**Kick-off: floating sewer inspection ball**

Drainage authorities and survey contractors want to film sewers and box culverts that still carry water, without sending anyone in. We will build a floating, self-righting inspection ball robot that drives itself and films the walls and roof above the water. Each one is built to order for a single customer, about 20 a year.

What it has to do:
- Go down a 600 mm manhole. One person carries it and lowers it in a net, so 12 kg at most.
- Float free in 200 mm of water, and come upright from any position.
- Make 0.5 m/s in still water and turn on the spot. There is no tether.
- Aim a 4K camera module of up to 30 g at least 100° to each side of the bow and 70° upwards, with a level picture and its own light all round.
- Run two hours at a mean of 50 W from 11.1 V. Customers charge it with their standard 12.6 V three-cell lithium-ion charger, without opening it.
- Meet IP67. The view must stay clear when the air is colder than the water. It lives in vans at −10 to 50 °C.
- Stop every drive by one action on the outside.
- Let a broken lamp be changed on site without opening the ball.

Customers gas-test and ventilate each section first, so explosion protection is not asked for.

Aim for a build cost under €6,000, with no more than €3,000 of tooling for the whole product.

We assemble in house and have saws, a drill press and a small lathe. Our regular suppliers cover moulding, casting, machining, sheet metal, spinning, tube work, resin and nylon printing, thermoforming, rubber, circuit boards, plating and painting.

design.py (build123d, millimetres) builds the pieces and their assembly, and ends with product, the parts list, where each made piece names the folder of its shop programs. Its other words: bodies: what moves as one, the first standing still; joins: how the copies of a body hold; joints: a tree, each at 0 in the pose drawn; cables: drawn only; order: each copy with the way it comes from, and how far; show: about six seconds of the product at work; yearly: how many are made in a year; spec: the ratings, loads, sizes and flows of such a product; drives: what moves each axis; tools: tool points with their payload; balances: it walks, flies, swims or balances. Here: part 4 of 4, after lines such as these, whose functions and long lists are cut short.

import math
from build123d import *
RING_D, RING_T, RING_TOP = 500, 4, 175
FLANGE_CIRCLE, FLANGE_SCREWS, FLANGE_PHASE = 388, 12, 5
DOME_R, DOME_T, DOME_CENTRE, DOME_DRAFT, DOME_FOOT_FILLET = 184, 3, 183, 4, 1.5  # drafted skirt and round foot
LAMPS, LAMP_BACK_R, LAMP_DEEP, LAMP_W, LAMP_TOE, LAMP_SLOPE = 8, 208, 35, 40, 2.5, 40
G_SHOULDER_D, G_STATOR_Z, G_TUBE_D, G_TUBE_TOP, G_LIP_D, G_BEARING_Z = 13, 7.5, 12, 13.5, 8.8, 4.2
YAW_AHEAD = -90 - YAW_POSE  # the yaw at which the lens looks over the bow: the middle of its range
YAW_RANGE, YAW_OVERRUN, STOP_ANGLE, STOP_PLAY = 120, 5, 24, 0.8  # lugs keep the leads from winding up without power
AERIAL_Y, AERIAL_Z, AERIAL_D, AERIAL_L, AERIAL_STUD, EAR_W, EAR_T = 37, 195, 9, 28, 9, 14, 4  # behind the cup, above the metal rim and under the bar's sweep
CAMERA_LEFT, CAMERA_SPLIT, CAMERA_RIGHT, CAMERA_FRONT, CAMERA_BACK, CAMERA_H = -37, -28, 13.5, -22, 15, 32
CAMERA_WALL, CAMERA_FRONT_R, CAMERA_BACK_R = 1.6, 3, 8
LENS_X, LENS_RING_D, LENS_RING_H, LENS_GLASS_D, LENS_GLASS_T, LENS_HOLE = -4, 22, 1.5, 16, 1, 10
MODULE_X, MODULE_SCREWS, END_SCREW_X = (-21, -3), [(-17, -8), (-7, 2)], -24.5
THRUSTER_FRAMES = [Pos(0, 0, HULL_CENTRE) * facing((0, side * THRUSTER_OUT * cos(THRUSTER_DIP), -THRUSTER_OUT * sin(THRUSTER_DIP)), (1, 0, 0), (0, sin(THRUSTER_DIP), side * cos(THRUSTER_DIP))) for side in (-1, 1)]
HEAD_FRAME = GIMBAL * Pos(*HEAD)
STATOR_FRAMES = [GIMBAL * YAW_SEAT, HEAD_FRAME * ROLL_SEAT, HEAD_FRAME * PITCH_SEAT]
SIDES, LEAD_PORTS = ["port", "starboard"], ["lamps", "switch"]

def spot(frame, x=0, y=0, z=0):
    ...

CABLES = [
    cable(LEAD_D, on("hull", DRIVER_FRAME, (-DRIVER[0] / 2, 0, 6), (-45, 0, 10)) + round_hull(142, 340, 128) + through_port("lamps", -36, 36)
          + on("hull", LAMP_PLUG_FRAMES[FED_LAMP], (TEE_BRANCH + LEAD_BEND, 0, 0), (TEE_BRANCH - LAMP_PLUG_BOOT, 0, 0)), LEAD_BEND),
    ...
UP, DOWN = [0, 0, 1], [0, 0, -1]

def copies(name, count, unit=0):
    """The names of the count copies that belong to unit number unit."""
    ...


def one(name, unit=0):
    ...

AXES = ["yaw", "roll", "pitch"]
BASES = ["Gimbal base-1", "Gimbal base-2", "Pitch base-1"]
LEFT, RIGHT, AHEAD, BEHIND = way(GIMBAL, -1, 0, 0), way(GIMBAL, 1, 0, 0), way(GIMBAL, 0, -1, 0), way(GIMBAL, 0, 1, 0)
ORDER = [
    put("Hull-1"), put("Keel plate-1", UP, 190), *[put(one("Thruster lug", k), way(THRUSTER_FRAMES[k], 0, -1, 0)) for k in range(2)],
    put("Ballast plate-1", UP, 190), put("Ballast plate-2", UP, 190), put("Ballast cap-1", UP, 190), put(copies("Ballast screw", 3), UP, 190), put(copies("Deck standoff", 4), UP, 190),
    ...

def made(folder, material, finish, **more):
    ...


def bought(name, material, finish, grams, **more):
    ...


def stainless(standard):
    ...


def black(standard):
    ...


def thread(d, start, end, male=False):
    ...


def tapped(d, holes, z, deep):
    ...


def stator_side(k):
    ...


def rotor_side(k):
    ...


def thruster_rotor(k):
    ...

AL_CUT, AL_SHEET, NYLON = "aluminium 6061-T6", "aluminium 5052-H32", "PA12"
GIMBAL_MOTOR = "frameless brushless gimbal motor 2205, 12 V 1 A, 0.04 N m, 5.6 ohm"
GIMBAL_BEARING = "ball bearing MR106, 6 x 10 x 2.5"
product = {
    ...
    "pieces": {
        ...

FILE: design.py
        "Drying sachet": bought("silica gel drying sachet 20 g, in a dust-tight paper bag", "paper", "white plastic", 21),
        "Tower end": made("tower_end", AL_CUT, "anodised aluminium"),
        "Tower rail": made("tower_rail", AL_SHEET, "anodised aluminium"),
        "Rail screw": black("ISO7380 M3x10"),
        "Tower screw": {"bought": "ISO7380 M3x10"},
        "Mast collar": made("mast_collar", NYLON, "black plastic"),
        "Collar insert": {"bought": "INSERT M3x4"},
        "Collar screw": black("ISO7380 M3x10"),
        "Mast": made("mast", "aluminium 6063-T6", "black anodised"),
        "Mast screw": stainless("ISO7380 M3x8"),
        "Thumb screw": bought("knurled thumb screw M3 x 8, with collar, head 12 x 7.5", "stainless steel 303", "stainless steel", 3.6, threads=[thread(3, (0, 0, 0), (0, 0, -8), True)]),
        "Yaw cup": made("yaw_cup", NYLON, "black plastic"),
        "Aerial": bought("stub antenna 2.4 GHz with an M6 stud, on a coaxial lead with MMCX plug, which passes its nut", "ABS", "black plastic", 6, threads=[thread(6, (0, 0, 0), (0, 0, -AERIAL_STUD), True)]),
        "Aerial nut": black("ISO4035 M6"),
        "Gimbal base": made("gimbal_base", AL_CUT, "black anodised"),
        "Pitch base": made("gimbal_base", AL_CUT, "#b8602f anodised"),
        "Gimbal stator": bought(GIMBAL_MOTOR, "copper on silicon steel", "copper", 12),
        "Gimbal rotor": bought(GIMBAL_MOTOR, "NdFeB magnets in a steel ring", "nickel", 5.5),
        "Phase sleeve": bought("silicone cable sleeve, bore 1.5, wall 0.3, cut to length", "silicone", "white plastic", 0.005),
        "Bearing outer ring": bought(GIMBAL_BEARING, "bearing steel 100Cr6", "steel", 0.35),
        "Bearing inner ring": bought(GIMBAL_BEARING, "bearing steel 100Cr6", "steel", 0.25),
        "Bearing spacer": made("bearing_spacer", AL_CUT, "aluminium"),
        "Gimbal shaft": made("gimbal_shaft", "stainless steel 303", "stainless steel"),
        "Snap ring": bought("round wire snap ring DIN 7993 A6, on a shaft 6, wire 0.8", "spring steel", "steel", 0.07, flexible=True),
        "Gimbal bell": made("gimbal_bell", AL_CUT, "black anodised"),
        "Encoder magnet": bought("diametric ring magnet 8 x 6 x 2.1 for a Hall encoder", "NdFeB", "nickel", 0.35),
        "Encoder board": made("encoder_board", "FR4", "green plastic"),
        "Encoder screw": stainless("ISO7045 M2x3"),
        "Bell screw": black("ISO7045 M2x6"),
        "Camera screw": black("ISO7045 M2x6"),
        "Yaw base screw": black("ISO7045 M2x6"),
        "Yaw arm": made("yaw_arm", NYLON, "#20181a plastic"),
        "Counterweight": made("counterweight", "mild steel S235", "blackened steel"),
        "Counterweight screw": black("ISO10642 M3x8"),
        "Gimbal controller": bought("three-axis brushless gimbal controller 12 V, 3 x 1.5 A, with inputs for encoders and the camera's inertial sensor", "FR4", "green plastic", 6),
        "Yaw arm lid": made("yaw_arm_lid", NYLON, "#20181a plastic"),
        "Lid screw": black("TAPPING 2.2x6.5"),
        "Trim weight": made("trim_weight", AL_CUT, "aluminium"),
        "Weight screw": black("TAPPING 2.2x9.5"),
        "Motor cap": made("motor_cap", NYLON, "black plastic"),
        "Cap screw": black("ISO7045 M2x10"),
        "Roll arm": made("roll_arm", NYLON, "black plastic"),
        "Lead anchor": bought("self-adhesive foam tape, cut to length", "foam", "black rubber", 0.01),
        "Camera body": made("camera_body", NYLON, "black plastic"),
        "Camera module": bought("4K camera module with wide lens and inertial sensor, video and power over one coaxial lead, 5 V 2 W", "aluminium", "black plastic", 22, threads=tapped(2, MODULE_SCREWS, CAMERA_WALL - CAMERA_H / 2, 5)),
        "Camera module screw": black("ISO7045 M2x5"),
        "Camera end": made("camera_end", NYLON, "black plastic"),
        "Camera end screw": black("TAPPING 2.2x6.5"),
        "Lens glass": bought("coated cover glass 16 x 1", "glass", "clear", 0.5),
    },
    "bodies": {
        "hull": ["Hull-1"],
        "port rotor": thruster_rotor(0),
        "starboard rotor": thruster_rotor(1),
        "yaw link": ["Yaw arm-1", "Yaw arm lid-1", "Gimbal controller-1", "Trim weight-1", "Weight screw-1", "Counterweight-1", "Motor cap-1", *copies("Counterweight screw", 2), *copies("Lid screw", 2), *copies("Yaw base screw", 3), *copies("Cap screw", 3),
                     *stator_side(0), *stator_side(1)],
        "roll link": ["Roll arm-1", "Lead anchor-1", "Motor cap-2", *copies("Cap screw", 3, 1), *copies("Bell screw", 3, 1), *rotor_side(1), *stator_side(2)],
        "camera": ["Camera body-1", "Camera end-1", "Camera end screw-1", "Camera module-1", "Lens glass-1", *copies("Camera screw", 3), *copies("Camera module screw", 2), *rotor_side(2)],
    },
    "joins": [  # the screws in the thrusters and the gimbal's motors go in with thread locker too, which is listed only for the spinners
        *[[name, "Hull-1", "weld"] for name in ("Keel plate-1", *copies("Thruster lug", 2))],  # TIG fillets, before painting
        ["Dome bead-1", "Clamp ring-1", "glue"], ["Flange bead-1", "Outer ring-1", "glue"], ["Flange bead-1", "Hull-1", "glue"],  # the amber bead sticks to the dome too
        *[[name, "Hull-1", "glue"] for name in copies("Squeeze limiter", FLANGE_SCREWS)],
        ["Plug tie-1", "Barrel plug-1", "tie"], ["Plug tie-1", "Board cover-1", "tie"], ["Driver bed-1", "Hull-1", "glue"], ["Lamp driver-1", "Driver bed-1", "glue"],
        ["Leak probe-1", "Hull-1", "glue"], ["Drying sachet-1", "Hull-1", "glue"], ["Gimbal controller-1", "Yaw arm-1", "glue"],  # on double-sided tape
        ["Deck trim-1", "Deck-1", "glue"], ["Lens glass-1", "Camera body-1", "glue"], ["Lead anchor-1", "Roll arm-1", "glue"],
        *[[name, one("Lamp housing", k), "press"] for k in range(LAMPS) for name in copies("Lead sleeve", 2, k)],
        *[[name, "Mast collar-1", "press"] for name in copies("Collar insert", 4)], *[[name, "Meter stand-1", "press"] for name in copies("Stand insert", 2)],  # knurled and melted in
        *[join for k in range(2) for join in (
            [one("Battery strap", k), one("Battery", k), "tie"], [one("Duct liner", k), one("Duct", k), "glue"], [one("Thruster band", k), one("Duct liner", k), "clamp"], [one("Thruster stator", k), one("Thruster base", k), "glue"],
            [one("Thruster rotor", k), one("Thruster bell", k), "glue"], [one("Thruster shaft", k), one("Thruster bell", k), "press"],
            [one("Cable boot", k), one("Thruster base", k), "glue"], [one("Thrust washer", k), one("Thruster bell", k), "glue"],
            [one("Spinner", k), one("Thruster bell", k), "glue"], *[[name, one("Thruster base", k), "press"] for name in copies("Thruster bush", 2, k)])],
        *[join for k in range(3) for join in (  # retaining compound on bearings and shaft, epoxy on stator and magnets
            [one("Gimbal stator", k), BASES[k], "glue"], [one("Phase sleeve", k), BASES[k], "press"], [one("Gimbal rotor", k), one("Gimbal bell", k), "glue"], [one("Gimbal shaft", k), one("Gimbal bell", k), "glue"],
            [one("Encoder magnet", k), one("Gimbal shaft", k), "glue"], *[[name, BASES[k], "glue"] for name in copies("Bearing outer ring", 2, k)],
            *[[name, one("Gimbal shaft", k), "glue"] for name in copies("Bearing inner ring", 2, k)])],
    ],
    "joints": [
        *[{"name": f"{side} thruster", "type": "hinge", "on": "hull", "moves": f"{side} rotor", "at": frame.position, "axis": [1, 0, 0]} for side, frame in zip(SIDES, THRUSTER_FRAMES)],
        {"name": "yaw", "type": "hinge", "on": "hull", "moves": "yaw link", "at": spot(STATOR_FRAMES[0], z=G_STATOR_Z), "axis": UP, "range": [YAW_AHEAD - YAW_RANGE, YAW_AHEAD + YAW_RANGE]},
        {"name": "roll", "type": "hinge", "on": "yaw link", "moves": "roll link", "at": spot(STATOR_FRAMES[1], z=G_STATOR_Z), "axis": AHEAD, "range": [-120, 120]},
        {"name": "pitch", "type": "hinge", "on": "roll link", "moves": "camera", "at": spot(STATOR_FRAMES[2], z=G_STATOR_Z), "axis": LEFT, "range": [-80, 80]},
    ],
    "drives": [
        *[{"joint": f"{side} thruster", "by": [one("Thruster stator", k), one("Thruster rotor", k)], "rated": 0.08, "peak": 0.13, "speed": 36000} for k, side in enumerate(SIDES)],
        *[{"joint": axis, "by": [one("Gimbal stator", k), one("Gimbal rotor", k)], "rated": 0.04, "peak": 0.06, "speed": 120} for k, axis in enumerate(AXES)],
    ],
    "tools": [{"on": "Camera module-1", "at": spot(HEAD_FRAME, LENS_X, CAMERA_FRONT + CAMERA_WALL + 2), "payload_kg": 0.03}],
    "balances": True,  # it floats, and its ballast rights it
    # Rails: two 11.1 V packs, which are never joined. Each feeds the main board by 16 AWG leads and an XT30, through a 20 A fuse and a main transistor of its own.
    #   Each pack, 10 A peak, 6 A rated, 10 A blade fuse: one speed controller (power and signal leads), which holds the phase current to 10 A and cuts out on a stall;
    #     it feeds its thruster by a cable of 3 x 0.75 mm2 through a plug and a gland.
    #   Back pack, 2.4 A, 3.15 A fuse: the meter, and the lamp driver (two leads, and one that dims it), which gives 24 V, 1 A through a gland and a tee to the ring main of the eight lamps.
    #   Front pack, 0.9 A, 2 A fuse: the computer, which feeds the camera and takes its video by one micro-coax through all three hollow shafts.
    #   Front pack, 0.4 A, 1 A fuse: the radio, with a coax to the aerial in the dome.
    #   Front pack, 2.6 A with all three motors at their peak (3 x 9.5 W), 3 A fuse: the gimbal controller, by two 24 AWG PTFE leads, and one that aims it, up the mast and the yaw shaft.
    #     It drives the three motors (three phase wires each), and reads their encoder boards and the camera's inertial sensor by I2C at 3.3 V (four fine wires each).
    #   Front pack, 3.3 V, 20 mA on the main board: controller, inertial sensor, pressure sensor and leak probe.
    #   At their peak the front pack gives 13.9 A and the back one 12.4 A. The stop and main switch holds both main transistors on: pressed off, it cuts every drive.
    #   The charging socket takes a three-cell lithium-ion charger (12.6 V, 2.5 A, constant current and voltage). It feeds each pack through a 3 A fuse and a diode, so its pins are dead without the charger.
    "cables": CABLES,
    "order": ORDER,
    "show": [
        {"light": True, "move": {"port thruster": 720, "starboard thruster": -720, "yaw": YAW_AHEAD, "pitch": 15}, "seconds": 1},
        {"move": {"port thruster": 1800, "starboard thruster": -1800, "yaw": YAW_AHEAD - 90, "pitch": 0}, "seconds": 1.2},
        {"move": {"port thruster": 2880, "starboard thruster": -2880, "yaw": YAW_AHEAD, "roll": 35, "pitch": 70}, "seconds": 1.3},
        {"move": {"port thruster": 1800, "starboard thruster": -3960, "yaw": YAW_AHEAD + 110, "roll": -35, "pitch": -25}, "seconds": 1.6},
        {"move": {"port thruster": 2880, "starboard thruster": -5040, "yaw": 0, "roll": 0, "pitch": 0}, "seconds": 1},
    ],
    # The 50 W are a mean, with all lamps on, at about 0.5 m/s. Each thruster gives 14 N at its rated torque and 23 N at its peak, 131 under the hull's centre.
    # The ballast rights the hull with up to 6.6 N m, more than the 6.0 N m of both thrusters at their peak, so no throttle turns it over.
    # Under way the controller holds their common thrust to 4.5 degrees of trim (4 N, about 0.6 m/s), which keeps the ring dry; the rest is for steering and for working free.
    "spec": {"size": [RING_D, RING_D, DOME_CENTRE + DOME_R], "grams": 9000, "volts": 11.1, "watts": 50, "run_hours": 2, "ip": 67},
}
